Builders of welding and assembly fixtures need a pneumatic power clamp that swings a tool onto a workpiece, presses it down and keeps it there if the air fails. It works among spatter and dust, so its moving parts must be enclosed, and nobody will grease it. With the air off, a setter must be able to release it by hand. The tool sits on the clamp's centreline, on an arm that can be changed without opening the clamp. Clamps stand side by side, so both G1/8 ports belong on the face away from the arm, near the rear. Some users will later add a position-sensing cartridge, 12 mm wide, which senses steel.

The clamp must fit existing fixtures. Measured from the arm's pivot:
- Front and rear mounting faces are 51 mm apart, the front one level with the pivot. Each has four M5 threads on 20 × 20 mm, the first row at 33 mm, and two 6 H7 holes midway.
- Each side has two M5 threads and two 6 H7 holes on 30 × 20 mm, the first row at 42 mm, and an 8 N9 keyway at 52 mm.
- Existing tools fit a bar 12 × 20 mm with 7 mm holes at 69 and 89 mm and 6 H7 holes at 79 and 99 mm.

The seller is a specialist maker supplying dealers. It is a small machining firm that buys its castings. Its drills reach ten diameters deep, and no single tool may cost over 6,000 euro.

| Target | Value |
|---|---|
| Yearly volume | 1,500 |
| Clamping torque at 5 bar | 55 N m |
| Holding torque without air | 180 N m |
| Air pressure | 6 bar at most |
| Opening angle | 105° |
| Speed, with 1 kg of tooling | one stroke a second |
| Length with the arm closed, without fittings | 235 mm at most |
| Width | 65 mm at most |
| Mass with arm | 1.9 kg at most |
| Factory cost | 130 euro at most |

# The design

**What the torques ask for**

1. *Two load cases size the clamp.* Clamping is 55 N m from 5 bar. Holding is 180 N m with no air, which is 1,800 N at 100 mm on the arm. Moving the tool is easy by comparison: 1 kg at 99 mm needs about 1 N m.

2. *A toggle, not a plain crank.* A cylinder that drives a 21.3 mm crank directly needs 55 / 0.0213 = 2.6 kN. At 5 bar that is an 81 mm bore, wider than the 65 mm limit, and it lets go when the air fails. A toggle multiplies the force just where the arm closes, and it locks once past dead centre.

**Getting 55 N m out of 400 N**

3. *Bore 32 mm.* It gives 804 mm² × 0.5 MPa = 402 N, and 483 N at 6 bar. A 25 mm bore gives 245 N. Without friction it reaches 55 N m only in the last 0.3° of closing, against 0.7° for 32 mm, so the user would have to shim far more finely. A 40 mm bore with 5 mm walls makes the block 50 mm wide. It would then stand proud of the head's side faces, 46 mm apart, which bolt flat to the fixture.

4. *Crank 21.3 mm, link 22.5 mm, pivot 22.5 mm from the rod's axis.* With link and offset equal, the link stands square to the rod at dead centre. The 105° then takes a stroke of 49.8 mm. A quarter of a degree before closed, the effective lever is 234 mm: 402 N × 0.234 m = 94 N m, which leaves 39 N m for friction. In mid swing the lever is about 20 mm and gives 8 N m before friction.

5. *Lock 0.6 mm past dead centre.* The tolerances hold this to ±0.1 mm. With 55 N m still on the arm, pushing back takes 2.6 kN × 0.6 / 22.5 = 69 N plus friction. A 6 mm hole through the stop in the nose lets a pin push on the link by hand, and a rubber cover closes it.

**Carrying 8.5 kN beside the rod**

6. *Rollers, not a slide.* Holding puts 180 / 0.0213 = 8.5 kN through the link, square to the rod. On a slide with a friction of 0.1, clamping alone would cost 260 of the 402 N. Two 18 mm rollers on needle bearings take 4.2 kN each, and the bearings carry 6.7 kN at rest.

7. *Hard strips in an aluminium head.* Roller contact reaches 0.418 × √(4,225 × 206,000 / (7.4 × 9)), about 1,500 MPa, so each roller runs on a 3.7 mm strip of O1 at 60 HRC. A 2.2 mm strip, 0.05 mm above the roller, takes it when the link pulls.

8. *Link between the rollers, all between the clevis' ears.* Nothing can then walk off the pin. The lined link bushes see 8,450 / (8 × 7) = 151 MPa at rest, against 250 allowed. The clevis pin bends to 4,225 × 6.2 / 50.3, about 520 MPa, which hardened 100Cr6 bears.

9. *Shaft and crank in one piece of 42CrMo4.* Its 16 mm journals run in flanged bronze bushes. Holding loads these to about 8,600 / 2 / (16 × 4.5) = 60 MPa, at rest only.

**A closed head that can still be assembled**

10. *Two shells split along the rod's plane.* A one-piece head would need openings large enough for crank and clevis, and covers over them. A die-cast pair would save metal, but its die breaks the tool limit. So the shells are milled from 6061-T6 plate. Four M4 screws and two dowels join them. Mounting faces and their holes are cut with the pair screwed together, so that the pattern does not step at the seam.

11. *A 13 mm wide slot under the rod* takes the sensing cartridge. A steel flag travels with the rod, and a stainless cover closes the slot until then.

**Air to both ends from one face**

12. *One block with a blind bore.* A tube with two end caps adds a sealed joint and tie rods. The block needs only a gland in front, which also centres it in the head.

13. *A long passage drilled from both ends.* Port B must feed the front of the bore. One drill would need to be 7.9 mm at ten diameters, leaving at best 1.7 mm of wall in the block's corner. Drilling 3.8 mm from the rear and 5.4 mm from the front keeps about 2 mm to the bore and to the outside. Pressed balls close the open ends.

14. *A cross-shaped bumper of 90 Shore A rubber* stops the piston when open. Air passes between its arms.

**The arm**

15. *A fork on two squares.* A one-sided arm would put 180 N m through one 11 mm square, at 180,000 / (0.208 × 11³), about 650 MPa in shear. Two squares halve that and centre the tool. The legs bend to 1,800 × 70 / 2 / (9 × 15² / 6), about 190 MPa. Hardened caps clamp the squares from below, so the arm comes off with four screws.

**Making 1,500 a year**

- Shells and block: milled 6061-T6. The block is to be hard anodised, which is not in the model yet.
- Drive shaft and fork arm: investment castings, machined only where they fit something.
- Link, strips and arm caps: laser-cut, hardened and ground. One shape of track strip and one of roof strip serve both sides.
- Gland, piston, rollers, clevis pin, stop and shaft bushes: turned. The rod is ground, chromed bar with turned ends.
- Clevis: milled from heat-treated bar.
- Flag and cover: laser-cut and bent. The bumper is die-cut from sheet.
- Bought: needle bearings, lined bushes, seals, guide band, crank pin, balls, screws and dowels.
- There are no cables. The machine supplies the valve, flow controls and hoses.

**Putting it together, and getting back in**

1. Press the balls into the block and rivet on the rating plate.
2. Press strips, seals and bushes into each shell, and the dowels into the right one.
3. Join clevis, flag, rod, gland and piston. Add rollers and link, press the clevis pin through, then pin the link to the crank.
4. Lay the greased linkage and the stop in the right shell, close the left shell over them and screw up.
5. Slide the block over piston and gland, and fit its four M5 screws.
6. Fit both covers, then arm and caps, cycle the clamp, and plug the ports.

Removing the block exposes the piston seal and the gland's O-ring. The rod seal also needs the piston unscrewed, and the flats that hold the rod for this lie inside the head, so the shells must come apart. Otherwise the head stays shut, greased for life.

**Check against the brief**

- Clamping, 55 N m at 5 bar: to be tested, since friction must stay under the 39 N m to spare. It is reached only in the last quarter of a degree, or 0.4 mm at 100 mm, so the user must shim the tool. Whether users accept so narrow a range is still to be asked; if not, the bore or the linkage must change. Locked and off the work, the arm has an estimated 0.4° of play.
- Holding, 180 N m: to be tested. Pins, rollers and link bushes have margin. The shells are estimated at 120 MPa beside a seam screw, and the bronze bushes are heavily loaded. The arm's seats and cap screws also need the test, for their share of the load is not worked out; that sum must come before release.
- 6 bar: met for strength. The 5 mm bore wall sees 0.6 × 16 / 5 = 2 MPa, and the 2 mm beside the long passage about 5 MPa, of some 95 MPa that 6061-T6 bears in fatigue. The tightness of seals and pressed balls is to be tested.
- Opening, 105°: met, and about a degree more as the bumper yields.
- One stroke a second with 1 kg: torque is ample, at 8 N m closing and 14% less opening. The flow through the 2.2 mm front inlet is to be tested.
- Length: met, 213 mm from rivet heads to nose cover, with the arm closed and the transport plugs out.
- Width: met, 59 mm over the shaft ends.
- Mass: 1.67 kg budgeted with the arm, within 1.9 kg. To be confirmed on the scales.
- Fixture patterns, tool bar and G1/8 ports: met as given, with faces 51 mm apart, first rows at 33 and 42 mm, the keyway at 52 mm, a 12 × 20 mm bar, and both ports 8 mm from the block's rear.
- Cartridge: its width fits. Sensing is to be tested.
- Enclosure: the shaft exits have O-rings, but the shells meet on flat faces without a gasket, so fine dust and grease are to be tested, as is the rubber nose cover against spatter.
- Life without greasing: not shown. An endurance run must prove the single fill.
- Release by hand: to be tested with the clamp under load.
- Cost: not costed. Parts and assembly must be priced against the 130 euro, and the wax dies for both castings against 6,000 euro each, before any are ordered. Milled shells, bought castings, shared strips and the one-piece block serve it.

design.py (build123d, millimetres) builds the pieces and their assembly, and ends with product, the parts list, where each made piece names the folder of its shop programs. Its other words: bodies: what moves as one, the first standing still; joins: how the copies of a body hold; joints: a tree, each at 0 in the pose drawn; flexible: thin and springy; stops: copies that meet at the end of a range; loops: pins that close a linkage; couples: gears, screws, belts and cables; order: each copy with the way it comes from, and how far; show: about six seconds of the product at work; stands: false if it is held, hung or bolted down; mounted: what a wall, door or bench holds; yearly: how many are made in a year; spec: the ratings, loads, sizes and flows of such a product; drives: what moves each axis; tools: tool points with their payload; tolerances: datums, sizes and fits that matter, by piece. Part 1 of 2:

FILE: design.py
"""Enclosed pneumatic toggle clamp, 32 mm piston, with a central fork arm.

x runs along the drive shaft, y along the rod toward the nose, z toward the arm.
Head and cylinder have their origin on the rod's axis, in the joint face between them.
"""
import functools
import math

from build123d import *


# Toggle
PIVOT_Y, PIVOT_Z = 83, 22.5
CRANK_R = 21.3  # shaft to crank pin
LINK_L = PIVOT_Z  # square to the rod at dead centre
OVER_CENTRE = 0.6  # travel past dead centre, which locks the arm
OPENING = 105
ARM_ANGLE = 5


def crank_pin_at(angle):
    """y and z of the crank pin with the arm open by this angle."""
    a = math.radians(angle)
    return PIVOT_Y + CRANK_R * math.cos(a), PIVOT_Z - CRANK_R * math.sin(a)


def clevis_pin_at(angle):
    """y of the clevis pin with the arm open by this angle."""
    y, z = crank_pin_at(angle)
    return y - math.sqrt(LINK_L**2 - z**2)


LOCKED_Y = clevis_pin_at(0) + OVER_CENTRE
STROKE = round(LOCKED_Y - clevis_pin_at(OPENING), 1)

# Holes
PITCH = {4: 0.7, 5: 0.8, 8: 1.25}
CLEARANCE_HOLE = {4: 4.5, 5: 5.5}
DRILL_POINT = 140
LEAD_IN = 0.3
REAM_STOCK, REAM_SHORT = 0.2, 0.6
RUN_OUT = 1.6  # pitches of drilled hole under a tap

# Head shells
NOSE_Y, NOSE_HALF, NOSE_TOP, NOSE_CHIN = 119, 17, PIVOT_Z + 21, -21
BROW_Y, THROAT_Y = 85, 69  # where the nose's two slopes begin
PAD_HALF, PAD_END = 23, 52.5
SHOULDER_Y = PIVOT_Y - 25
BASE_END = SHOULDER_Y - 36
FRONT_Z, BACK_Z = PIVOT_Z, PIVOT_Z - 51  # the two mounting faces
BASE_TOP, BASE_BOTTOM, SHOULDER_TOP, SHOULDER_BOTTOM = FRONT_Z + 8, BACK_Z - 4.5, FRONT_Z + 5, BACK_Z - 2
HEAD_CHAMFER, SEAM_CHAMFER = 0.5, 0.25
HEAD_OUTLINE = [  # y, z, corner radius
    (0, BASE_BOTTOM + HEAD_CHAMFER, 0), (HEAD_CHAMFER, BASE_BOTTOM, 0), (BASE_END, BASE_BOTTOM, 0), (BASE_END, BACK_Z, 0), (SHOULDER_Y, BACK_Z, 0),
    (SHOULDER_Y, SHOULDER_BOTTOM, 0), (THROAT_Y, SHOULDER_BOTTOM, 30), (NOSE_Y, NOSE_CHIN, 10), (NOSE_Y, NOSE_TOP, 12),
    (BROW_Y, NOSE_TOP, 15), (SHOULDER_Y, SHOULDER_TOP, 0), (SHOULDER_Y, FRONT_Z, 0), (BASE_END, FRONT_Z, 0),
    (BASE_END, BASE_TOP, 0), (HEAD_CHAMFER, BASE_TOP, 0), (0, BASE_TOP - HEAD_CHAMFER, 0)]
# Front and back mounting faces: 4 x M5 on 20 x 20, with two 6 H7 dowel holes between them
MOUNT_THREAD, MOUNT_DOWEL, MOUNT_PITCH, MOUNT_DEPTH = 5, 6, 20, 7
MOUNT_X, MOUNT_Y = MOUNT_PITCH / 2, SHOULDER_Y - 8
MOUNT_THREADS = [(MOUNT_X, MOUNT_Y), (MOUNT_X, MOUNT_Y - MOUNT_PITCH)]
MOUNT_DOWELS = [(MOUNT_X, MOUNT_Y - MOUNT_PITCH / 2)]
MOUNT_DOWEL_DEPTH = 6
# Side pads: 2 x M5 and 2 x 6 H7 on 30 x 20, and a keyway 8 N9
SIDE_Y, SIDE_Z, SIDE_PITCH = PIVOT_Y - 42, FRONT_Z - 8, 30
SIDE_THREADS = [(SIDE_Y - MOUNT_PITCH, SIDE_Z), (SIDE_Y, SIDE_Z - SIDE_PITCH)]
SIDE_DOWELS = [(SIDE_Y, SIDE_Z), (SIDE_Y - MOUNT_PITCH, SIDE_Z - SIDE_PITCH)]
SIDE_THREAD_DEPTH, SIDE_DOWEL_DEPTH = 10, 7
KEYWAY_W, KEYWAY_DEPTH, KEYWAY_Y = 7.98, 3.5, PIVOT_Y - 52  # the middle of 8 N9, to which its width is gauged
# Screws and dowels across the seam, put in from the left
SHELL_SCREW, SHELL_SCREW_L, SHELL_SCREW_SEAT, SHELL_SCREW_CBORE, SHELL_THREAD_DEPTH = 4, 20, 12.5, 8, 9
SHELL_SCREWS = [(10, 15), (66, -24), (98, -19), (100, 37.5)]
SHELL_DOWEL, SHELL_DOWEL_L, SHELL_DOWEL_DEPTH = 5, 14, 7.5
SHELL_DOWELS = [(15, 24), (82, -20.5)]
DOWEL_FIT = 0.02  # tight in the right shell, free in the left

# Link and rollers lie side by side between the clevis' ears, which keep them on the pin
PIN_D, PIN_HOLE, PIN_PLAY, PIN_CHAMFER = 8, 7.97, 0.02, 0.5
LINK_W, LINK_T, LINK_HOLE, LINK_BUSH_L = 15, 7.8, 10, 7
NEEDLE_CUP_D, NEEDLE_CUP_TIGHT = 12, 0.02  # drawn cup needle bearing HN0808
ROLLER_D, ROLLER_BORE, ROLLER_W, ROLLER_PLAY = 18, NEEDLE_CUP_D - NEEDLE_CUP_TIGHT, 8, 0.05
ROLLER_X = LINK_T / 2 + ROLLER_PLAY
EAR_X, CLEVIS_HALF, CRANK_HALF = ROLLER_X + ROLLER_W + ROLLER_PLAY, 14.5, 8
CLEVIS_TAIL, CLEVIS_HALF_H, CLEVIS_THROAT, CLEVIS_NOSE_R, CLEVIS_TAIL_R = 22, 7, ROLLER_D / 2 + 0.5, 6, 2
CLEVIS_OUTLINE = [(-CLEVIS_TAIL, -CLEVIS_HALF_H, CLEVIS_TAIL_R), (CLEVIS_HALF_H, -CLEVIS_HALF_H, CLEVIS_NOSE_R),
                  (CLEVIS_HALF_H, CLEVIS_HALF_H, CLEVIS_NOSE_R), (-CLEVIS_TAIL, CLEVIS_HALF_H, CLEVIS_TAIL_R)]
CLEVIS_PIN_L, CRANK_PIN_L = 2 * CLEVIS_HALF, 2 * CRANK_HALF
WRAPPED_BUSH_TIGHT = 0.04

# Hard strips under and over each roller; ledges grip their ends
TRACK_FROM, TRACK_TO, TRACK_TIGHT = 46, 113.2, 0.04
TRACK_Z, TRACK_T, TRACK_W = -ROLLER_D / 2, 3.7, 11
TRACK_FOOT_FROM, TRACK_FOOT_GAP, TRACK_FOOT_R = 88, 0.4, 2
ROOF_Z, ROOF_T, ROOF_W = ROLLER_D / 2 + 0.05, 2.2, 5.8

# Closed stop in the nose, which both rollers meet; its bore is the 6 mm unlocking hole
STOP_Y = LOCKED_Y + ROLLER_D / 2
STOP_FACE_D, STOP_FACE_T, STOP_SEAT_D, STOP_RIM_D, STOP_RIM_T, STOP_PLAY, STOP_RELIEF_R = 16, 1.5, 10, 12, 0.8, 0.1, 0.5
UNLOCK_D, UNLOCK_CAP_T, UNLOCK_CAP_L, UNLOCK_CAP_SQUEEZE = 6, 0.6, 4, 0.3
UNLOCK_CAP_D = STOP_RIM_D + 2  # it overhangs the rim, so that a fingernail gets under it

# Pockets in each shell, measured from the seam
CLEVIS_ROOM = 0.5
CRANKCASE_DEPTH, CHANNEL_DEPTH, SLOT_HALF = 9, CLEVIS_HALF + CLEVIS_ROOM, 6.5
WALL_Y = STOP_Y + STOP_FACE_T
TRACK_BED, ROOF_BED = TRACK_Z - TRACK_T, ROOF_Z + ROOF_T
CHANNEL_FROM, CHANNEL_TO, CRANKCASE_LOW_ROOF = 30.5, STOP_Y + CLEVIS_ROOM, 12.5
CRANKCASE = [(CHANNEL_FROM, TRACK_BED, 4.5), (WALL_Y, TRACK_BED, 4.5), (WALL_Y, 31.3, 7), (70.5, 36.3, 12),
             (69, CRANKCASE_LOW_ROOF, 3), (CHANNEL_FROM, CRANKCASE_LOW_ROOF, 4.5)]
LEDGE_Y, LEDGE_Z = 48.5, CLEVIS_HALF_H + CLEVIS_ROOM
CHANNEL_SIDE = [(CHANNEL_FROM, LEDGE_Z, 4.2), (LEDGE_Y, LEDGE_Z, 0), (LEDGE_Y + 3, LEDGE_Z + 3, 4.5),
                (CHANNEL_TO - 6.5, LEDGE_Z + 3, 4.5), (CHANNEL_TO, 4, 5)]
CHANNEL = [(y, -z, r) for y, z, r in CHANNEL_SIDE] + CHANNEL_SIDE[::-1]


def strip_slot(low, high, r):
    """The slot of a hard strip; its round corners lie beyond the strip's ends."""
    return [(TRACK_FROM - r, low, r), (TRACK_TO + r, low, r), (TRACK_TO + r, high, r), (TRACK_FROM - r, high, r)]


TRACK_SLOT = strip_slot(TRACK_BED, TRACK_Z - TRACK_TIGHT, 1.6)
ROOF_SLOT = strip_slot(ROOF_Z + TRACK_TIGHT, ROOF_BED, 1.05)
ROD_WAY = [(-10, -7, 0), (42, -7, 0), (42, 7, 0), (-10, 7, 0)]
NOTCH_Z = 22  # floor of the notches in the cylinder's flange, and roof of the sensor slot's mouth
SENSOR_SLOT = [(-10, -43, 0), (18, -43, 0), (18, -18, 3), (67, -18, 4.5), (67, 2, 0), (7, 2, 0), (7, -NOTCH_Z, 2), (-10, -NOTCH_Z, 0)]
SPIGOT_D, SPIGOT_L, SPIGOT_SEAT_DEPTH = 20, 3.5, 4
SPIGOT_SEAT_CHAMFER = 0.5  # it clears the radius at the root of the gland's spigot

# Drive shaft and its bearings
SQUARE, SQUARE_L, SQUARE_CORNERS_D, SQUARE_PLAY = 11, 12.5, 14.1, 0.02  # DIN 79 square, 11 h9
JOURNAL_D, JOURNAL_PLAY, JOURNAL_CHAMFER, SHOULDER_R = 16, 0.03, 0.3, 0.5
SQUARE_FROM = NOSE_HALF + SHOULDER_R  # where the ground flats begin
CRANK_HUB_R, CRANK_EYE_R, CRANK_GAP, CRANK_ROOT_R, CRANK_FILLET = 10, 7.5, 8.5, 9, 0.8
BUSH_D, BUSH_TIGHT, BUSH_FLANGE_D, BUSH_FACE_X, BUSH_END_X = 19, 0.04, 24, CRANK_HALF + 0.1, 14
BUSH_BORE, BUSH_CHAMFER = JOURNAL_D + 0.02, 0.6  # pressing it in closes the bore to size
GREASE_GROOVE_D, GREASE_GROOVE_W, GREASE_GROOVE_AT = JOURNAL_D + 0.8, 0.8, 3.2
SHAFT_SEAL_CORD, SHAFT_SEAL_SEAT_D, SHAFT_SEAL_END_X, SHAFT_EXIT_D = 1.5, 18.4, 16, 16.5

# Gland, rod and piston
BORE_D, ROD_D, ROD_THREAD, ROD_REAR_L, ROD_FRONT_L, ROD_LEAD_IN = 32, 12, 8, 14.5, 13, 0.5
ROD_RELIEF_D, ROD_RELIEF_W, ROD_PILOT_L, ROD_FLATS, ROD_FLATS_L = 6.2, 2.5, 1.3, 10, 8
GLAND_L, GLAND_FLANGE_D, GLAND_FLANGE_T, GLAND_PLAY, GLAND_HOLE = 10, 34.5, 2.5, 0.05, 12.3
GLAND_RING_CORD, GLAND_GROOVE_D, GLAND_GROOVE_W, GLAND_GROOVE_Y = 2, 28.8, 2.5, -6.5
ROD_BUSH_D, ROD_BUSH_L = 14, 8
ROD_SEAL_D, ROD_SEAL_W, ROD_SEAL_GROOVE_W, ROD_SEAL_Y = 19, 2.35, 2.5, -7.25
SEAL_SQUEEZE = 0.11  # of a seal's free height
PISTON_D, PISTON_L, PISTON_NOSE_D, PISTON_NOSE_L, PISTON_HUB_D, PISTON_HUB_L = 31.6, 11.5, 26, 1.5, 14, 4
PISTON_LIP_D, PISTON_RING_BORE, PISTON_RING_CORD, PISTON_RING_SEAT_D = 15.6, 6, 1.5, 8.6
BAND_W, BAND_GROOVE_W, BAND_GROOVE_D, BAND_AT = 3, 3.15, 29, 4.1
SEAL_W, SEAL_GROOVE_W, SEAL_GROOVE_D, SEAL_AT = 2.85, 3, 23, 8.6
SPANNER_HOLE, SPANNER_HOLE_DEPTH, SPANNER_PITCH = 3, 3, 19
BUMPER_SPAN, BUMPER_ARM, BUMPER_T, BUMPER_STRETCH, BUMPER_TIP_R, BUMPER_ROOT_R = 29, 12, 3, 0.4, 3, 2
BUMPER_SHORE_A = 90  # hard, for only the tips of its arms bear, and they keep the piston's hub off the recess' floor
TARGET_T, TARGET_BEND_R, TARGET_W, TARGET_Z, TARGET_L, TARGET_DROP = 1.5, 1.5, 6, -10, 24, 7
TARGET_EYE_W, TARGET_EYE_H, TARGET_CORNER, TARGET_PLAY, TARGET_SUNK = 12, 13, 1, 0.2, 1
TARGET_HOLE, TARGET_GROOVE_W, TARGET_SEAT = ROD_THREAD + TARGET_PLAY, TARGET_EYE_W + TARGET_PLAY, CLEVIS_TAIL - TARGET_SUNK
PISTON_LOCKED_Y = -GLAND_L - 1
ROD_L = LOCKED_Y - TARGET_SEAT - TARGET_T - PISTON_LOCKED_Y
BORE_DEPTH = -PISTON_LOCKED_Y + STROKE + PISTON_L + BUMPER_T

# Cylinder block
BLOCK_HALF, BLOCK_L, BLOCK_CHAMFER = 21, 90.5, 0.8
FLANGE_HALF, FLANGE_T, FLANGE_CORNER = 30, 8, 2.5
BLOCK_OUTLINE = [(0, -FLANGE_HALF, 0), (0, FLANGE_HALF, 0), (-FLANGE_T, FLANGE_HALF, 0), (-FLANGE_T, BLOCK_HALF, 0),
                 (BLOCK_CHAMFER - BLOCK_L, BLOCK_HALF, 0), (-BLOCK_L, BLOCK_HALF - BLOCK_CHAMFER, 0),
                 (-BLOCK_L, BLOCK_CHAMFER - BLOCK_HALF, 0), (BLOCK_CHAMFER - BLOCK_L, -BLOCK_HALF, 0),
                 (-FLANGE_T, -BLOCK_HALF, 0), (-FLANGE_T, -FLANGE_HALF, 0)]
FLANGE_SCREW, FLANGE_SCREW_L, FLANGE_SCREW_X, FLANGE_SCREW_Z, FLANGE_THREAD_DEPTH = 5, 18, 13, 26, 10.5
WASHER_D, WASHER_HOLE, WASHER_T = 9, 5.3, 0.9
BORE_LEAD_IN = 0.6
PORT_X, PORT_Y = 10.5, -82.3  # A, on the right, closes the clamp; B opens it
PORT_D, PORT_PITCH, PORT_DRILL = 9.728, 0.907, 8.8  # G1/8, ISO 228
PORT_DEPTH = 10  # less the tap's lead, this leaves the 7.4 of full thread that ISO 16030 asks for
RISER_D, INLET_D, RECESS_D, RECESS_DEPTH = 5, 10, 22, 2.2  # the recess lets air in between the bumper's arms
GALLERY_Z, ROD_SIDE_Y, ROD_SIDE_DEPTH = 17.1, -12, 12  # the long passage from B, and where it turns into the bore
# Too deep for one drill here, the gallery is drilled from both ends, each 10 diameters deep
GALLERY_REAR_D, GALLERY_FRONT_D, GALLERY_FRONT_X, GALLERY_FRONT_Z, DRILL_REACH = 3.8, 5.4, -13.5, 16.3, 10
BALL_D, BALL_SEAT_D, BALL_SEAT_L, BALL_SUNK = 4, 3.94, 3.5, 0.05
FRONT_BALL_D, FRONT_SEAT_D, FRONT_SEAT_L, FRONT_BALL_Y = 5.556, 5.5, 8, -5  # a 7/32 inch ball, well behind the gland's flange
SMALL_BALL_D, SMALL_SEAT_D, SMALL_SEAT_L = 2.5, 2.41, 2  # it stops on a shoulder above the long passage
PLATE_W, PLATE_H, PLATE_T, PLATE_CORNER = 40, 21, 0.5, 2
RIVETS = [(16.5, 7), (-16.5, -7)]
RIVET_D, RIVET_L, RIVET_HEAD_D, RIVET_HEAD_H = 2.5, 4, 4.4, 1.5
PLUG_FLANGE_D, PLUG_T, PLUG_L, PLUG_TAB_L, PLUG_TAB_W, PLUG_GRIP_D = 18, 1, 6.5, 24, 3.2, 5.5
PLUG_TURN_A, PLUG_TURN_B = -31, 25

# Slot cover
COVER_HALF, COVER_FROM, COVER_TO, COVER_T, COVER_BEND_R, COVER_CORNER, COVER_PLAY = 18, 3.5, 21, 1.5, 1.5, 1.5, 0.3
COVER_SCREW, COVER_SCREW_L, COVER_SCREW_X, COVER_SCREW_Y, COVER_THREAD_DEPTH = 4, 8, 12.5, 16, 8
AXIS_HEIGHT = -BASE_BOTTOM + COVER_T + COVER_SCREW

# Fork arm, about the pivot, closed
ARM_REACH, TONGUE_HALF, TONGUE_T = 105, 6, 20
HUB_IN = SQUARE_FROM + 0.2  # the hubs' inner faces are milled, and clear the roots of the squares
LEG_IN, LEG_OUT, LEG_BACK, LEG_FRONT, HUB_BACK, HUB_TOP = 18.8, 27, 0.5, 15.5, -16.5, 19
BRIDGE_UNDER, BRIDGE_TOP, BRIDGE_GUSSET, TONGUE_FROM, TONGUE_HEEL_R, ARM_EDGE_R = 62, 71, 4, 61.4, 4, 1.2
CAP_GAP = 0.06  # the cap springs across it, so that it squeezes the square and then seats on the leg
LEG_END = -SQUARE / 2 + SQUARE_PLAY + CAP_GAP
ARM_HALF_VIEW = [  # x, z, corner radius
    (LEG_IN, BRIDGE_UNDER, 4), (LEG_IN, 38, 30), (HUB_IN, 28, 30), (HUB_IN, LEG_END, 0), (LEG_OUT, LEG_END, 0),
    (LEG_OUT, BRIDGE_TOP, 12), (TONGUE_HALF, BRIDGE_TOP, 4), (TONGUE_HALF, ARM_REACH, 0)]
ARM_FRONT_VIEW = ARM_HALF_VIEW + [(-x, z, r) for x, z, r in reversed(ARM_HALF_VIEW)]
ARM_SIDE_VIEW = [  # y, z, corner radius
    (HUB_BACK, LEG_END, 0), (LEG_FRONT, LEG_END, 0), (LEG_FRONT, ARM_REACH, 0), (LEG_BACK, ARM_REACH, 0),
    (LEG_BACK, HUB_TOP + 3, 10), (HUB_BACK, HUB_TOP - 2, 8)]
TONGUE_VIEW = [(TONGUE_HALF, TONGUE_FROM, TONGUE_HEEL_R), (TONGUE_HALF, ARM_REACH, 0),  # x, z, corner radius
               (-TONGUE_HALF, ARM_REACH, 0), (-TONGUE_HALF, TONGUE_FROM, TONGUE_HEEL_R)]
TONGUE_PITCH, TONGUE_DOWEL, TONGUE_DOWEL_Z, TONGUE_HOLE, TONGUE_HOLE_Z = 20, 6, 79, 7, 69  # 2 x 6 H7 and 2 x 7
CAP_L, CAP_T, CAP_CORNER, CAP_SCREW, CAP_SCREW_L, CAP_SCREW_Y, CAP_THREAD_DEPTH = 31, 4.9, 0.5, 5, 16, 11, 12.5
CAP_W, LEG_X = LEG_OUT - HUB_IN, (HUB_IN + LEG_OUT) / 2

SUBTRACT = Mode.SUBTRACT
ON_BASE = (Align.CENTER, Align.CENTER, Align.MIN)


def outline(corners, plane=Plane.XY):
    """A sketch through corners (u, v, radius)."""
    with BuildSketch(plane) as sketch:
        Polygon(*[corner[:2] for corner in corners], align=None)
        for u, v, radius in corners:
            if radius:
                fillet(sketch.vertices().sort_by_distance((u, v, 0))[0], radius)
    return sketch.sketch


def half_section(points, plane=Plane.XY):
    """The sketch of a round piece, from points (diameter, along the axis)."""
    return outline([(d / 2, along, 0) for d, along in points], plane)


def point_of(d):
    """Height of a drill's point."""
    return d / 2 / math.tan(math.radians(DRILL_POINT / 2))


@functools.cache
def drilling(d, depth, pilot=None, below=0, lead_in=LEAD_IN):
    """What a hole takes away under z = 0: its lead-in, d to the depth, the pilot drill below that, and the point."""
    mouth = [(0, 0), (d + 2 * lead_in, 0), (d, -lead_in)] if lead_in else [(0, 0), (d, 0)]
    rest = [(pilot, -depth), (pilot, -depth - below)] if pilot else []
    with BuildPart() as hole:
        revolve(half_section([*mouth, (d, -depth), *rest, (0, -depth - below - point_of(pilot or d))], Plane.XZ), Axis.Z)
    return hole.part


def tapping(d, depth):
    return drilling(d, depth, round(d - PITCH[d], 1), RUN_OUT * PITCH[d])


def reaming(d, depth):
    return drilling(d, depth, round(d - REAM_STOCK, 1), REAM_SHORT)


def facing(way, *points):
    """Places on a face that looks this way."""
    return [Plane(point, z_dir=way).location for point in points]


@functools.cache
def shell_body():
    """What both shells share, as it lies on the right."""
    with BuildPart() as shell:
        extrude(outline(HEAD_OUTLINE, Plane.YZ), PAD_HALF, dir=(1, 0, 0))
        with Locations((NOSE_HALF, PAD_END, 0)):
            Box(PAD_HALF, NOSE_Y, 4 * NOSE_TOP, align=(Align.MIN, Align.MIN, Align.CENTER), mode=SUBTRACT)
        with Locations((PAD_HALF, KEYWAY_Y, 0)):
            Box(2 * KEYWAY_DEPTH, KEYWAY_W, 4 * NOSE_TOP, mode=SUBTRACT)
        chamfer(shell.edges().filter_by_position(Axis.X, PAD_HALF, PAD_HALF), HEAD_CHAMFER)
        cheek = shell.edges().filter_by_position(Axis.X, NOSE_HALF, NOSE_HALF)
        chamfer(cheek.filter_by_position(Axis.Y, SHOULDER_Y + 1, NOSE_Y), HEAD_CHAMFER)
        seam = shell.edges().filter_by_position(Axis.X, 0, 0)
        chamfer(seam, SEAM_CHAMFER)
        # Room for crank, clevis, strips, rod and sensor module
        for pocket, depth in ((CRANKCASE, CRANKCASE_DEPTH), (CHANNEL, CHANNEL_DEPTH), (TRACK_SLOT, CHANNEL_DEPTH),
                              (ROOF_SLOT, CHANNEL_DEPTH), (ROD_WAY, SLOT_HALF), (SENSOR_SLOT, SLOT_HALF)):
            extrude(outline(pocket, Plane.YZ), depth, dir=(1, 0, 0), mode=SUBTRACT)
        # Seats of the shaft's bush and seal, of the gland's spigot and of the stop
        with Locations(facing((1, 0, 0), (0, PIVOT_Y, PIVOT_Z))):
            for d, depth in ((BUSH_D, BUSH_END_X), (SHAFT_SEAL_SEAT_D, SHAFT_SEAL_END_X), (SHAFT_EXIT_D, PAD_HALF)):
                Cylinder(d / 2, depth, align=ON_BASE, mode=SUBTRACT)
        with Locations(facing((1, 0, 0), (CRANKCASE_DEPTH, PIVOT_Y, PIVOT_Z))):
            Cone(BUSH_D / 2 + LEAD_IN, BUSH_D / 2, LEAD_IN, align=ON_BASE, mode=SUBTRACT)
        with Locations(facing((0, 1, 0), (0, 0, 0))):
            Cylinder(SPIGOT_D / 2, SPIGOT_SEAT_DEPTH, align=ON_BASE, mode=SUBTRACT)
            Cone(SPIGOT_D / 2 + SPIGOT_SEAT_CHAMFER, SPIGOT_D / 2, SPIGOT_SEAT_CHAMFER, align=ON_BASE, mode=SUBTRACT)
        with Locations(facing((0, 1, 0), (0, STOP_Y, 0))):
            Cylinder(STOP_SEAT_D / 2, NOSE_Y - LOCKED_Y, align=ON_BASE, mode=SUBTRACT)
        # Mounting holes
        for way, z in ((1, FRONT_Z), (-1, BACK_Z)):
            with Locations(facing((0, 0, way), *[(x, y, z) for x, y in MOUNT_THREADS])):
                add(tapping(MOUNT_THREAD, MOUNT_DEPTH), mode=SUBTRACT)
            with Locations(facing((0, 0, way), *[(x, y, z) for x, y in MOUNT_DOWELS])):
                add(reaming(MOUNT_DOWEL, MOUNT_DOWEL_DEPTH), mode=SUBTRACT)
        with Locations(facing((1, 0, 0), *[(PAD_HALF, y, z) for y, z in SIDE_THREADS])):
            add(tapping(MOUNT_THREAD, SIDE_THREAD_DEPTH), mode=SUBTRACT)
        with Locations(facing((1, 0, 0), *[(PAD_HALF, y, z) for y, z in SIDE_DOWELS])):
            add(reaming(MOUNT_DOWEL, SIDE_DOWEL_DEPTH), mode=SUBTRACT)
        # Threads for the cylinder and the slot cover
        with Locations(facing((0, -1, 0), *[(FLANGE_SCREW_X, 0, z) for z in (FLANGE_SCREW_Z, -FLANGE_SCREW_Z)])):
            add(tapping(FLANGE_SCREW, FLANGE_THREAD_DEPTH), mode=SUBTRACT)
        with Locations(facing((0, 0, -1), (COVER_SCREW_X, COVER_SCREW_Y, BASE_BOTTOM))):
            add(tapping(COVER_SCREW, COVER_THREAD_DEPTH), mode=SUBTRACT)
    return shell.part


def make_right_shell():
    with BuildPart() as shell:
        add(shell_body())
        with Locations(facing((-1, 0, 0), *[(0, y, z) for y, z in SHELL_SCREWS])):
            add(tapping(SHELL_SCREW, SHELL_THREAD_DEPTH), mode=SUBTRACT)
        with Locations(facing((-1, 0, 0), *[(0, y, z) for y, z in SHELL_DOWELS])):
            add(reaming(SHELL_DOWEL - DOWEL_FIT, SHELL_DOWEL_DEPTH), mode=SUBTRACT)
    return shell.part


def make_left_shell():
    with BuildPart() as shell:
        add(shell_body())
        mirror(about=Plane.YZ, mode=Mode.REPLACE)
        with Locations(facing((-1, 0, 0), *[(0, y, z) for y, z in SHELL_SCREWS])):
            Cylinder(CLEARANCE_HOLE[SHELL_SCREW] / 2, PAD_HALF, align=ON_BASE, mode=SUBTRACT)
        with Locations(facing((-1, 0, 0), *[(-SHELL_SCREW_SEAT, y, z) for y, z in SHELL_SCREWS])):
            Cylinder(SHELL_SCREW_CBORE / 2, PAD_HALF, align=ON_BASE, mode=SUBTRACT)
        with Locations(facing((1, 0, 0), *[(0, y, z) for y, z in SHELL_DOWELS])):
            add(reaming(SHELL_DOWEL + DOWEL_FIT, SHELL_DOWEL_DEPTH), mode=SUBTRACT)
    return shell.part


# Air drillings: the way their face looks, their mouth, diameter and depth
RISER_A = ((0, 0, -1), (PORT_X, PORT_Y, -BLOCK_HALF), RISER_D, BLOCK_HALF + 2)
INLET_A = ((0, 1, 0), (0, -BORE_DEPTH, 0), INLET_D, -PORT_Y - BORE_DEPTH + 2)
RISER_B = ((0, 0, -1), (-PORT_X, PORT_Y, -BLOCK_HALF), RISER_D, BLOCK_HALF + GALLERY_Z + 0.5)
# Plugged drillings: the way their face looks, their mouth, the reamed seat and its depth, the drill and its depth
CROSS_A = ((1, 0, 0), (BLOCK_HALF, PORT_Y, 0), BALL_SEAT_D, BALL_SEAT_L, GALLERY_REAR_D, BLOCK_HALF - 3)
INLET_B = ((0, 0, 1), (-PORT_X, ROD_SIDE_Y, BLOCK_HALF), SMALL_SEAT_D, SMALL_SEAT_L, 2.2, ROD_SIDE_DEPTH)
GALLERY_FRONT = ((0, 1, 0), (GALLERY_FRONT_X, 0, GALLERY_FRONT_Z), FRONT_SEAT_D, FRONT_SEAT_L, GALLERY_FRONT_D, DRILL_REACH * GALLERY_FRONT_D)
# The rear drilling leans a little, so that it runs into the middle of the front one's end
GALLERY_MOUTH = (-PORT_X, -BLOCK_L, GALLERY_Z)
GALLERY_WAY = tuple((Vector(GALLERY_MOUTH) - Vector(GALLERY_FRONT_X, -GALLERY_FRONT[-1], GALLERY_FRONT_Z)).normalized())
GALLERY_REAR = (GALLERY_WAY, GALLERY_MOUTH, BALL_SEAT_D, BALL_SEAT_L, GALLERY_REAR_D, DRILL_REACH * GALLERY_REAR_D)
PLUGGED = [CROSS_A, GALLERY_REAR]
FLANGE_SCREWS = [(sx * FLANGE_SCREW_X, sz * FLANGE_SCREW_Z) for sx in (1, -1) for sz in (1, -1)]


def make_cylinder_block():
    with BuildPart() as block:
        extrude(outline(BLOCK_OUTLINE, Plane.YZ), BLOCK_HALF, both=True)
        sides = block.edges().group_by(Axis.X)
        chamfer(sides[0] + sides[-1], BLOCK_CHAMFER)
        with BuildSketch(Plane.XZ):
            Rectangle(4 * BLOCK_HALF, 4 * FLANGE_HALF)
            RectangleRounded(2 * BLOCK_HALF, 2 * FLANGE_HALF, FLANGE_CORNER, mode=SUBTRACT)
        extrude(amount=FLANGE_T, mode=SUBTRACT)
        # The notches clear the plug of a sensor module, whichever way up the block is fitted
        with Locations(facing((0, 0, 1), (0, 0, NOTCH_Z)), facing((0, 0, -1), (0, 0, -NOTCH_Z))):
            Box(2 * SLOT_HALF, 4 * FLANGE_T, FLANGE_HALF, align=ON_BASE, mode=SUBTRACT)
        revolve(half_section([(0, 0), (GLAND_FLANGE_D, 0), (GLAND_FLANGE_D, -GLAND_FLANGE_T),
                              (BORE_D + 2 * BORE_LEAD_IN, -GLAND_FLANGE_T), (BORE_D, -GLAND_FLANGE_T - BORE_LEAD_IN * math.sqrt(3)),
                              (BORE_D, -BORE_DEPTH), (RECESS_D, -BORE_DEPTH), (RECESS_D, -BORE_DEPTH - RECESS_DEPTH),
                              (0, -BORE_DEPTH - RECESS_DEPTH)]), Axis.Y, mode=SUBTRACT)
        with Locations(facing((0, -1, 0), *[(x, 0, z) for x, z in FLANGE_SCREWS])):
            Cylinder(CLEARANCE_HOLE[FLANGE_SCREW] / 2, FLANGE_T, align=ON_BASE, mode=SUBTRACT)
        with Locations(facing((0, 0, -1), RISER_A[1], RISER_B[1])):
            add(drilling(PORT_D, PORT_DEPTH, PORT_DRILL, RUN_OUT * PORT_PITCH), mode=SUBTRACT)
        for way, mouth, d, depth in (RISER_A, INLET_A, RISER_B):
            with Locations(facing(way, mouth)):
                add(drilling(d, depth, lead_in=0), mode=SUBTRACT)
        for way, mouth, d, seat, pilot, depth in (*PLUGGED, GALLERY_FRONT, INLET_B):
            with Locations(facing(way, mouth)):
                add(drilling(d, seat, pilot, depth - seat), mode=SUBTRACT)
        with Locations(facing(GALLERY_WAY, GALLERY_MOUTH)):  # the leaning lead-in runs out into the face
            Cone(BALL_SEAT_D / 2 + LEAD_IN, BALL_SEAT_D / 2 + 2 * LEAD_IN, LEAD_IN, align=ON_BASE, mode=SUBTRACT)
        with Locations(facing((0, -1, 0), *[(x, -BLOCK_L, z) for x, z in RIVETS])):
            add(drilling(RIVET_D, RIVET_L, lead_in=0), mode=SUBTRACT)
    return block.part


def groove(d, floor, middle, width):
    """The four corners of a groove, toward the falling axis."""
    return [(d, middle + width / 2), (floor, middle + width / 2), (floor, middle - width / 2), (d, middle - width / 2)]


def make_gland():
    """Closes the bore, guides the rod, and centres the cylinder in the head"""
    spigot, flange, body = SPIGOT_D - GLAND_PLAY, GLAND_FLANGE_D - 0.4, BORE_D - GLAND_PLAY
    under, bush_floor, c = -GLAND_FLANGE_T + 2 * GLAND_PLAY, SPIGOT_L - ROD_BUSH_L, LEAD_IN
    with BuildPart() as gland:
        revolve(half_section([
            (ROD_BUSH_D + 2 * c, SPIGOT_L), (spigot - 2 * c, SPIGOT_L), (spigot, SPIGOT_L - c), (spigot, 0), (flange, 0),
            (flange, under), (body, under), *groove(body, GLAND_GROOVE_D, GLAND_GROOVE_Y, GLAND_GROOVE_W),
            (body, -GLAND_L + 2 * c), (body - 4 * c, -GLAND_L), (GLAND_HOLE, -GLAND_L),
            *groove(GLAND_HOLE, ROD_SEAL_D, ROD_SEAL_Y, ROD_SEAL_GROOVE_W)[::-1],
            (GLAND_HOLE, bush_floor), (ROD_BUSH_D, bush_floor), (ROD_BUSH_D, SPIGOT_L - c)]), Axis.Y)
    return gland.part


def make_piston():
    """Its front face is y = 0. An O-ring seals the rod's thread, a lip keeps the bumper on, and two holes take a pin spanner"""
    c, lip, hub_end = LEAD_IN, -PISTON_L - BUMPER_T, -PISTON_L - PISTON_HUB_L
    with BuildPart() as piston:
        revolve(half_section([
            (ROD_THREAD, -ROD_RELIEF_W), (PISTON_RING_SEAT_D, -ROD_RELIEF_W), (PISTON_RING_SEAT_D, -c), (PISTON_RING_SEAT_D + 2 * c, 0),
            (PISTON_NOSE_D, 0), (PISTON_NOSE_D, -PISTON_NOSE_L), (PISTON_D, -PISTON_NOSE_L),
            *groove(PISTON_D, BAND_GROOVE_D, -BAND_AT, BAND_GROOVE_W), *groove(PISTON_D, SEAL_GROOVE_D, -SEAL_AT, SEAL_GROOVE_W),
            (PISTON_D, -PISTON_L + c), (PISTON_D - 2 * c, -PISTON_L), (PISTON_HUB_D, -PISTON_L),
            (PISTON_HUB_D, lip), (PISTON_LIP_D, lip), (PISTON_LIP_D, hub_end + 2 * c), (PISTON_LIP_D - 4 * c, hub_end), (ROD_THREAD, hub_end)]), Axis.Y)
        with Locations(facing((0, 1, 0), *[(side * SPANNER_PITCH / 2, 0, 0) for side in (1, -1)])):
            add(drilling(SPANNER_HOLE, SPANNER_HOLE_DEPTH, lead_in=0), mode=SUBTRACT)
    return piston.part


def rod_end(shoulder, way, length, pilot=0):
    """From the tip of a threaded end to the rod's full diameter; a plain pilot may lie between relief and shoulder."""
    c = (ROD_THREAD - ROD_RELIEF_D) / 2
    root = [(ROD_RELIEF_D, pilot), (ROD_THREAD, pilot), (ROD_THREAD, 0)] if pilot else [(ROD_RELIEF_D, 0)]
    return [(d, shoulder + way * along) for d, along in (
        (0, length), (ROD_RELIEF_D, length), (ROD_THREAD, length - c), (ROD_THREAD, pilot + ROD_RELIEF_W),
        (ROD_RELIEF_D, pilot + ROD_RELIEF_W), *root, (ROD_D - 2 * ROD_LEAD_IN, 0), (ROD_D, -3 * ROD_LEAD_IN))]


def make_rod():
    """Ground, chromed bar; the piston's shoulder is y = 0, and the spanner flats never enter the gland"""
    with BuildPart() as rod:
        revolve(half_section(rod_end(0, -1, ROD_REAR_L) + rod_end(ROD_L, 1, ROD_FRONT_L, ROD_PILOT_L)[::-1]), Axis.Y)
        with Locations([(side * (ROD_FLATS + ROD_D) / 2, ROD_L - ROD_FLATS_L, 0) for side in (1, -1)]):
            Box(ROD_D, ROD_FLATS_L, ROD_D, mode=SUBTRACT)
    return rod.part


BUMPER_QUARTER = [(BUMPER_SPAN / 2, -BUMPER_ARM / 2, BUMPER_TIP_R), (BUMPER_SPAN / 2, BUMPER_ARM / 2, BUMPER_TIP_R),
                  (BUMPER_ARM / 2, BUMPER_ARM / 2, BUMPER_ROOT_R)]
BUMPER_OUTLINE = [(x * c - y * s, x * s + y * c, r) for c, s in ((1, 0), (0, 1), (-1, 0), (0, -1)) for x, y, r in BUMPER_QUARTER]


def make_bumper():
    """Takes the piston at the end of opening; a cross, so that it cannot seal round the inlet"""
    with BuildPart() as bumper:
        extrude(outline(BUMPER_OUTLINE), BUMPER_T)
        Hole((PISTON_HUB_D - BUMPER_STRETCH) / 2)
    return bumper.part


def make_clevis():
    """About its pin; the groove in its tail keeps the sensor target from turning"""
    with BuildPart() as clevis:
        extrude(outline(CLEVIS_OUTLINE, Plane.YZ), CLEVIS_HALF, both=True)
        with Locations((0, -CLEVIS_THROAT, 0)):
            Box(2 * EAR_X, CLEVIS_TAIL, CLEVIS_TAIL, align=(Align.CENTER, Align.MIN, Align.CENTER), mode=SUBTRACT)
        with Locations((0, -TARGET_SEAT, 0)):
            Box(TARGET_GROOVE_W, CLEVIS_TAIL, CLEVIS_TAIL, align=(Align.CENTER, Align.MAX, Align.CENTER), mode=SUBTRACT)
        with Locations(facing((1, 0, 0), (CLEVIS_HALF, 0, 0))):
            add(drilling(PIN_HOLE, 2 * CLEVIS_HALF), mode=SUBTRACT)
        with Locations(facing((0, -1, 0), (0, -TARGET_SEAT, 0))):
            add(drilling(ROD_THREAD, TARGET_SEAT - CLEVIS_THROAT), mode=SUBTRACT)
    return clevis.part


def make_clevis_pin():
    """Inner raceway of both needle bearings"""
    with BuildPart() as pin:
        Cylinder(PIN_D / 2, CLEVIS_PIN_L, align=ON_BASE)
        chamfer(pin.edges().filter_by(GeomType.CIRCLE), PIN_CHAMFER)
    return pin.part


def make_sensor_target():
    """A flag for the inductive switches, centred on the rod's pilot and clamped in the clevis' groove at y = 0"""
    t, inner, outer = TARGET_T, TARGET_BEND_R, TARGET_BEND_R + TARGET_T
    tip = TARGET_Z - TARGET_DROP
    with BuildPart() as target:
        extrude(outline([(0, 0, 0), (-t, 0, 0), (-t, TARGET_Z, inner), (-TARGET_L, TARGET_Z, outer), (-TARGET_L, tip, 0),
                         (t - TARGET_L, tip, 0), (t - TARGET_L, TARGET_Z - t, inner), (0, TARGET_Z - t, outer)], Plane.YZ),
                TARGET_W / 2, both=True)
        with BuildSketch(Plane.XZ):
            RectangleRounded(TARGET_EYE_W, TARGET_EYE_H, TARGET_CORNER)
        extrude(amount=t)
        with Locations(facing((0, -1, 0), (0, 0, 0))):
            Cylinder(TARGET_HOLE / 2, t, align=ON_BASE, mode=SUBTRACT)
    return target.part


def make_link():
    """From the clevis pin, along y, to the crank pin; each eye takes a lined bush"""
    with BuildPart() as link:
        with BuildSketch(Plane.YZ):
            with Locations((LINK_L / 2, 0)):
                SlotCenterToCenter(LINK_L, LINK_W)
            with Locations((0, 0), (LINK_L, 0)):
                Circle(LINK_HOLE / 2, mode=SUBTRACT)
        extrude(amount=LINK_T / 2, both=True)
        chamfer(link.faces().sort_by(Axis.X)[-1].inner_wires().edges(), LEAD_IN)
    return link.part


def make_roller():
    """Hard tyre round a drawn cup needle bearing"""
    with BuildPart() as roller:
        Cylinder(ROLLER_D / 2, ROLLER_W, align=ON_BASE)
        chamfer(roller.edges().filter_by(GeomType.CIRCLE), LEAD_IN)
        with Locations((0, 0, ROLLER_W)):
            add(drilling(ROLLER_BORE, ROLLER_W), mode=SUBTRACT)
    return roller.part


TRACK_OUTLINE = [(CHANNEL_DEPTH, TRACK_FROM, 0), (CHANNEL_DEPTH, TRACK_TO, 0), (TRACK_FOOT_GAP / 2, TRACK_TO, 0),
                 (TRACK_FOOT_GAP / 2, TRACK_FOOT_FROM, 0), (CHANNEL_DEPTH - TRACK_W, TRACK_FOOT_FROM, TRACK_FOOT_R),
                 (CHANNEL_DEPTH - TRACK_W, TRACK_FROM, 0)]


def make_track():
    """Hard strip under a roller, turned over on the left; the two feet meet at the seam, so that neither can walk out"""
    with BuildPart() as track:
        extrude(outline(TRACK_OUTLINE), TRACK_T / 2, both=True)
    return track.part


ROOF_OUTLINE = [(CHANNEL_DEPTH, TRACK_FROM, 0), (CHANNEL_DEPTH, TRACK_TO, 0),
                (CHANNEL_DEPTH - ROOF_W, TRACK_TO, 0), (CHANNEL_DEPTH - ROOF_W, TRACK_FROM, 0)]


def make_roof_strip():
    """Hard strip over a roller, which takes it when the link pulls; the shaft bush's flange keeps it from walking out"""
    with BuildPart() as roof:
        extrude(outline(ROOF_OUTLINE), ROOF_T / 2, both=True)
    return roof.part


def make_closed_stop():
    """A hard spool that the shells close on; the rollers meet y = 0"""
    neck, rim = STOP_SEAT_D - STOP_PLAY, NOSE_Y + STOP_PLAY - STOP_Y
    end = rim + STOP_RIM_T
    with BuildPart() as stop:
        revolve(half_section([
            (UNLOCK_D, 0), (STOP_FACE_D, 0), (STOP_FACE_D, STOP_FACE_T), (neck, STOP_FACE_T), (neck, rim), (STOP_RIM_D, rim),
            (STOP_RIM_D, end - LEAD_IN), (STOP_RIM_D - 2 * LEAD_IN, end), (UNLOCK_D, end)]), Axis.Y)
        with BuildSketch():  # round reliefs at both roots of the neck
            with Locations([(neck / 2 + 2 * STOP_RELIEF_R, y) for y in (STOP_FACE_T + STOP_RELIEF_R, rim - STOP_RELIEF_R)]):
                SlotOverall(6 * STOP_RELIEF_R, 2 * STOP_RELIEF_R)
        revolve(axis=Axis.Y, mode=SUBTRACT)
    return stop.part


def crank_outline():
    """Hub and eye with straight flanks between them"""
    lean = math.asin((CRANK_HUB_R - CRANK_EYE_R) / CRANK_R)
    hub_y, hub_z = CRANK_HUB_R * math.sin(lean), CRANK_HUB_R * math.cos(lean)
    eye_y, eye_z = CRANK_R + CRANK_EYE_R * math.sin(lean), CRANK_EYE_R * math.cos(lean)
    with BuildSketch(Plane.YZ) as crank:
        with BuildLine():
            ThreePointArc((hub_y, hub_z), (-CRANK_HUB_R, 0), (hub_y, -hub_z))
            Line((hub_y, -hub_z), (eye_y, -eye_z))
            ThreePointArc((eye_y, -eye_z), (CRANK_R + CRANK_EYE_R, 0), (eye_y, eye_z))
            Line((eye_y, eye_z), (hub_y, hub_z))
        make_face()
    return crank.sketch


def crank_gap():
    """The room for the link between the crank's ears, as cast"""
    with BuildPart() as gap:
        with BuildSketch():
            with Locations((0, CRANK_ROOT_R + CRANK_R)):
                RectangleRounded(CRANK_GAP, 2 * CRANK_R, CRANK_FILLET)
        revolve(axis=Axis.X)
    return gap.part


def make_drive_shaft():
    """One piece with its forked crank, which points along y when the arm is closed; only the square ends show."""
    with BuildPart() as shaft:
        extrude(crank_outline(), CRANK_HALF, both=True)
        add(crank_gap(), mode=SUBTRACT)
        with BuildSketch(Plane.YZ):
            Circle((JOURNAL_D - JOURNAL_PLAY) / 2)
        extrude(amount=NOSE_HALF, both=True)
        ends = shaft.edges().group_by(Axis.X)
        chamfer(ends[0] + ends[-1], JOURNAL_CHAMFER)
        with BuildSketch(Plane.YZ):
            Rectangle(SQUARE - SQUARE_PLAY, SQUARE - SQUARE_PLAY)
            Circle(SQUARE_CORNERS_D / 2, mode=Mode.INTERSECT)
        extrude(amount=NOSE_HALF + SQUARE_L, both=True)
        ends = shaft.edges().group_by(Axis.X)
        chamfer(ends[0] + ends[-1], LEAD_IN)
        shoulders = [face for face in shaft.faces().filter_by(Plane.YZ) if round(abs(face.center().X), 1) in (CRANK_HALF, NOSE_HALF)]
        fillet([edge for face in shoulders for edge in face.inner_wires()[0].edges()], SHOULDER_R)
        with Locations(facing((1, 0, 0), (CRANK_HALF, CRANK_R, 0))):
            add(drilling(PIN_HOLE, 2 * CRANK_HALF), mode=SUBTRACT)
    return shaft.part


def make_shaft_bush():
    """Flanged bush with a grease groove; z = 0 takes the crank's end thrust"""
    d, flange, end, c = BUSH_D + BUSH_TIGHT, CRANKCASE_DEPTH - BUSH_FACE_X, BUSH_END_X - BUSH_FACE_X, LEAD_IN
    with BuildPart() as bush:
        revolve(half_section([(BUSH_BORE + 2 * BUSH_CHAMFER, 0), (BUSH_FLANGE_D, 0), (BUSH_FLANGE_D, flange), (d, flange), (d, end - c),
                              (d - 2 * c, end), (BUSH_BORE, end), *groove(BUSH_BORE, GREASE_GROOVE_D, GREASE_GROOVE_AT, GREASE_GROOVE_W),
                              (BUSH_BORE, BUSH_CHAMFER)], Plane.XZ), Axis.Z)
    return bush.part


@functools.cache
def arm_casting():
    """The fork arm without its seats and holes."""
    with BuildPart() as arm:
        extrude(outline(ARM_FRONT_VIEW, Plane.XZ), 2 * TONGUE_T, both=True)
        extrude(outline(ARM_SIDE_VIEW, Plane.YZ), 2 * LEG_OUT, both=True, mode=Mode.INTERSECT)
        cast_edges = [edge for face in arm.faces() if abs(face.normal_at().Y) > 0.01 and abs(face.normal_at().X) < 0.01
                      for edge in face.edges() if LEG_END + 1 < edge.center().Z < ARM_REACH - 1
                      and (edge.center().Z > BRIDGE_UNDER - 1 or abs((edge @ 0).X - (edge @ 1).X) < 5)]
        fillet(cast_edges, ARM_EDGE_R)
        # The tongue stands proud of the bridge, and a gusset blends the two
        extrude(outline(TONGUE_VIEW, Plane.XZ), TONGUE_T, dir=(0, 1, 0))
        with BuildSketch(Plane.XY.offset(BRIDGE_UNDER + ARM_EDGE_R)):
            with Locations((0, LEG_FRONT)):
                Rectangle(2 * (TONGUE_HALF + BRIDGE_GUSSET), 2 * BRIDGE_GUSSET)
            with Locations([(side * (TONGUE_HALF + BRIDGE_GUSSET), LEG_FRONT + BRIDGE_GUSSET) for side in (1, -1)]):
                Circle(BRIDGE_GUSSET, mode=SUBTRACT)
        extrude(amount=BRIDGE_TOP - BRIDGE_UNDER - 2 * ARM_EDGE_R)
    return arm.part


CAP_SCREWS = [(sx * LEG_X, sy * CAP_SCREW_Y) for sx in (1, -1) for sy in (1, -1)]
TONGUE_DOWELS = [TONGUE_DOWEL_Z, TONGUE_DOWEL_Z + TONGUE_PITCH]
TONGUE_HOLES = [TONGUE_HOLE_Z, TONGUE_HOLE_Z + TONGUE_PITCH]


def make_fork_arm():
    with BuildPart() as arm:
        add(arm_casting())
        Box(4 * LEG_OUT, SQUARE, SQUARE, mode=SUBTRACT)
        with Locations(facing((0, 0, -1), *[(x, y, LEG_END) for x, y in CAP_SCREWS])):
            add(tapping(CAP_SCREW, CAP_THREAD_DEPTH), mode=SUBTRACT)
        for d, places in ((TONGUE_DOWEL, TONGUE_DOWELS), (TONGUE_HOLE, TONGUE_HOLES)):
            with Locations(facing((0, -1, 0), *[(0, 0, z) for z in places])):
                add(drilling(d, TONGUE_T + 1), mode=SUBTRACT)
    return arm.part


def make_arm_cap():
    """A hardened strap; z = 0 bears on the shaft's square."""
    with BuildPart() as cap:
        with BuildSketch():
            RectangleRounded(CAP_W, CAP_L, CAP_CORNER)
            with Locations((0, CAP_SCREW_Y), (0, -CAP_SCREW_Y)):
                Circle(CLEARANCE_HOLE[CAP_SCREW] / 2, mode=SUBTRACT)
        extrude(amount=-CAP_T)
    return cap.part


COVER_TAB_HALF, COVER_TAB_H = SLOT_HALF - COVER_PLAY, -BASE_BOTTOM - NOTCH_Z - COVER_PLAY
COVER_PLATE = [(COVER_HALF, COVER_FROM, COVER_CORNER), (COVER_HALF, COVER_TO, COVER_CORNER),
               (-COVER_HALF, COVER_TO, COVER_CORNER), (-COVER_HALF, COVER_FROM, COVER_CORNER)]

def make_slot_cover():
    """Blanks the sensor slot: z = 0 lies on the head, and the tab closes the slot's mouth."""
    t, y = COVER_T, COVER_PLAY
    with BuildPart() as cover:
        extrude(outline(COVER_PLATE), t, dir=(0, 0, -1))
        extrude(outline([(COVER_FROM, 0, 0), (y + t, 0, COVER_BEND_R), (y + t, COVER_TAB_H, 0), (y, COVER_TAB_H, 0),
                         (y, -t, COVER_BEND_R + t), (COVER_FROM, -t, 0)], Plane.YZ), COVER_TAB_HALF, both=True)
        with Locations((COVER_SCREW_X, COVER_SCREW_Y), (-COVER_SCREW_X, COVER_SCREW_Y)):
            Hole(CLEARANCE_HOLE[COVER_SCREW] / 2)
    return cover.part


PLATE_HOLE = RIVET_D + 0.3


def make_rating_plate():
    with BuildPart() as plate:
        with BuildSketch():
            RectangleRounded(PLATE_W, PLATE_H, PLATE_CORNER)
            with Locations(RIVETS):
                Circle(PLATE_HOLE / 2, mode=SUBTRACT)
        extrude(amount=PLATE_T)
    return plate.part


# Bought parts

def make_cap_screw(d, length):
    """ISO 4762."""
    head, key = {4: (7, 3), 5: (8.5, 4)}[d]
    with BuildPart() as screw:
        Cylinder(head / 2, d, align=ON_BASE)
        chamfer(screw.edges().sort_by(Axis.Z)[-1], d / 10)
        Cylinder(d / 2, length, align=(Align.CENTER, Align.CENTER, Align.MAX))
        chamfer(screw.edges().sort_by(Axis.Z)[0], d / 10)
        with BuildSketch(Plane.XY.offset(d)):
            RegularPolygon(key / 2, 6, major_radius=False)
        extrude(amount=-0.55 * d, mode=SUBTRACT)
    return screw.part


def make_pin(d, length):
    with BuildPart() as pin:
        Cylinder(d / 2, length, align=ON_BASE)
        chamfer(pin.edges().filter_by(GeomType.CIRCLE), d / 16)
    return pin.part


def make_ring(bore, outside, width):
    """Washer, wrapped bush or needle bearing, from z = 0."""
    with BuildPart() as ring:
        Cylinder(outside / 2, width, align=ON_BASE)
        Hole(bore / 2)
    return ring.part


def make_guide_band():
    """Slit, so that it opens over the piston."""
    with BuildPart() as band:
        add(make_ring(BAND_GROOVE_D, BORE_D - 0.06, BAND_W))
        Box(1.5, BORE_D, 4 * BAND_W, align=(Align.CENTER, Align.MIN, Align.CENTER), mode=SUBTRACT)
    return band.part


def make_o_ring(bore, cord):
    with BuildPart() as ring:
        Torus((bore + cord) / 2, cord / 2)
    return ring.part


def make_seal(floor, running, width):
    """A waisted, double-acting pneumatic seal between a groove's floor and a running face, as it is before it is squeezed."""
    height = (running - floor) / 2 / (1 - SEAL_SQUEEZE)
    middle, waist = (floor + height) / 2, 0.3 * width
    with BuildPart() as seal:
        with BuildSketch(Plane.XZ):
            with Locations((middle, 0)):
                SlotOverall(abs(height), width)
            with Locations([(middle, side * (waist + width / 2)) for side in (1, -1)]):
                Circle(width / 2, mode=SUBTRACT)
        revolve(axis=Axis.Z)
    return seal.part


def make_ball(d):
    with BuildPart() as ball:
        Sphere(d / 2)
    return ball.part


def make_rivet():
    """DIN 1476 round head grooved pin."""
    with BuildPart() as rivet:
        with BuildSketch(Plane.XZ):
            with BuildLine():
                Polyline((0, RIVET_HEAD_H), (0, -RIVET_L), (RIVET_D / 2 - LEAD_IN, -RIVET_L), (RIVET_D / 2 + 0.04, LEAD_IN - RIVET_L),
                         (RIVET_D / 2 + 0.04, 0), (RIVET_HEAD_D / 2, 0))
                TangentArc((0, RIVET_HEAD_H), (RIVET_HEAD_D / 2, 0), tangent=(1, 0))
            make_face()
        revolve(axis=Axis.Z)
    return rivet.part


def make_unlock_cap():
    with BuildPart() as cap:
        Cylinder(UNLOCK_CAP_D / 2, UNLOCK_CAP_T, align=ON_BASE)
        Cylinder((UNLOCK_D + UNLOCK_CAP_SQUEEZE) / 2, UNLOCK_CAP_L, align=(Align.CENTER, Align.CENTER, Align.MAX))
        chamfer(cap.edges().sort_by(Axis.Z)[0], 2 * LEAD_IN)
    return cap.part


def make_transport_plug():
    """A hollow plug with a flange and a pull tab; z = 0 lies on the port."""
    with BuildPart() as plug:
        with BuildSketch():
            Circle(PLUG_FLANGE_D / 2)
            Rectangle(PLUG_TAB_W, PLUG_TAB_L, align=(Align.CENTER, Align.MAX))
            with Locations((0, -PLUG_TAB_L)):
                Circle(PLUG_GRIP_D / 2)
        extrude(amount=-PLUG_T)
        Cylinder(PORT_D / 2 + 0.045, PLUG_L, align=ON_BASE)
        chamfer(plug.edges().sort_by(Axis.Z)[-1], 2 * LEAD_IN)
        with Locations((0, 0, PLUG_L)):
            Cylinder(PORT_D / 2 - PLUG_T, PLUG_L, align=(Align.CENTER, Align.CENTER, Align.MAX), mode=SUBTRACT)
    return plug.part


# Where things stand
CLEVIS_Y = clevis_pin_at(ARM_ANGLE)
CRANK_PIN_Y, CRANK_PIN_Z = crank_pin_at(ARM_ANGLE)
PISTON_Y = PISTON_LOCKED_Y - (LOCKED_Y - CLEVIS_Y)
TO_LOCKED = round(LOCKED_Y - CLEVIS_Y, 2)
TO_OPEN = round(TO_LOCKED - STROKE, 2)
RIGHT, LEFT, AHEAD, BEHIND, UP, DOWN = (1, 0, 0), (-1, 0, 0), (0, 1, 0), (0, -1, 0), (0, 0, 1), (0, 0, -1)
ALONG_ARM = (0, math.sin(math.radians(ARM_ANGLE)), math.cos(math.radians(ARM_ANGLE)))
UNDER_ARM = tuple(-v for v in ALONG_ARM)


def at(x, y, z, way=UP):
    """A place measured from the rod's axis in the joint face, with its z pointing this way."""
    return Plane((x, y, z + AXIS_HEIGHT), z_dir=way, x_dir=(0, 1, 0) if way[0] else (1, 0, 0)).location


def spot(x, y, z):
    return [x, y, z + AXIS_HEIGHT]


if __name__ == "__main__":
    head, arm = at(0, 0, 0), at(0, PIVOT_Y, PIVOT_Z) * Rot(-ARM_ANGLE, 0, 0)
    link_angle = math.degrees(math.asin(CRANK_PIN_Z / LINK_L))
    sides = ((1, RIGHT), (-1, LEFT))
    flat = -(SQUARE - SQUARE_PLAY) / 2
    track, bush, roller, cap, ball = make_track(), make_shaft_bush(), make_roller(), make_arm_cap(), make_ball(BALL_D)
    needles, shaft_seal = make_ring(PIN_D + PIN_PLAY, NEEDLE_CUP_D, ROLLER_W), make_o_ring(JOURNAL_D, SHAFT_SEAL_CORD)
    roof, link_bush = make_roof_strip(), make_ring(PIN_D + PIN_PLAY, LINK_HOLE + WRAPPED_BUSH_TIGHT, LINK_BUSH_L)
    dowel, washer, rivet, plug = make_pin(SHELL_DOWEL, SHELL_DOWEL_L), make_ring(WASHER_HOLE, WASHER_D, WASHER_T), make_rivet(), make_transport_plug()
    shell_screw, flange_screw = make_cap_screw(SHELL_SCREW, SHELL_SCREW_L), make_cap_screw(FLANGE_SCREW, FLANGE_SCREW_L)
    cover_screw, cap_screw = make_cap_screw(COVER_SCREW, COVER_SCREW_L), make_cap_screw(CAP_SCREW, CAP_SCREW_L)
    assembly = Compound(children=[
        head * make_right_shell(),  # Right shell-1
        head * make_left_shell(),  # Left shell-1
        *[at(-SHELL_DOWEL_L / 2, y, z, RIGHT) * dowel for y, z in SHELL_DOWELS],  # Shell dowel
        *[at(-SHELL_SCREW_SEAT, y, z, LEFT) * shell_screw for y, z in SHELL_SCREWS],  # Shell screw
        *[at(0, 0, TRACK_Z - TRACK_T / 2) * Rot(0, turn, 0) * track for turn in (0, 180)],  # Track strip
        *[at(0, 0, ROOF_Z + ROOF_T / 2) * Rot(0, turn, 0) * roof for turn in (0, 180)],  # Roof strip
        *[at(s * BUSH_FACE_X, PIVOT_Y, PIVOT_Z, way) * bush for s, way in sides],  # Shaft bush
        *[at(s * (BUSH_END_X + SHAFT_SEAL_END_X) / 2, PIVOT_Y, PIVOT_Z, way) * shaft_seal for s, way in sides],  # Shaft seal
        at(0, STOP_Y, 0) * make_closed_stop(),  # Closed stop-1
        at(0, NOSE_Y + STOP_PLAY + STOP_RIM_T, 0, AHEAD) * make_unlock_cap(),  # Unlocking hole cover-1
        at(0, 0, BASE_BOTTOM) * make_slot_cover(),  # Slot cover-1
        *[at(s * COVER_SCREW_X, COVER_SCREW_Y, BASE_BOTTOM - COVER_T, DOWN) * cover_screw for s, _ in sides],  # Cover screw
        head * make_cylinder_block(),  # Cylinder block-1
        *[at(*(Vector(mouth) - Vector(way) * (BALL_D / 2 + BALL_SUNK))) * ball for way, mouth, *_ in PLUGGED],  # Passage plug
        at(GALLERY_FRONT_X, FRONT_BALL_Y, GALLERY_FRONT_Z) * make_ball(FRONT_BALL_D),  # Gallery plug-1
        at(-PORT_X, ROD_SIDE_Y, BLOCK_HALF - SMALL_BALL_D / 2 - BALL_SUNK) * make_ball(SMALL_BALL_D),  # Inlet plug-1
        *[at(x, -FLANGE_T, z, BEHIND) * washer for x, z in FLANGE_SCREWS],  # Lock washer
        *[at(x, -FLANGE_T - WASHER_T, z, BEHIND) * flange_screw for x, z in FLANGE_SCREWS],  # Cylinder screw
        at(0, -BLOCK_L, 0, BEHIND) * make_rating_plate(),  # Rating plate-1
        *[at(x, -BLOCK_L - PLATE_T, z, BEHIND) * rivet for x, z in RIVETS],  # Plate rivet
        at(PORT_X, PORT_Y, -BLOCK_HALF) * Rot(0, 0, PLUG_TURN_A) * plug,  # Transport plug-1
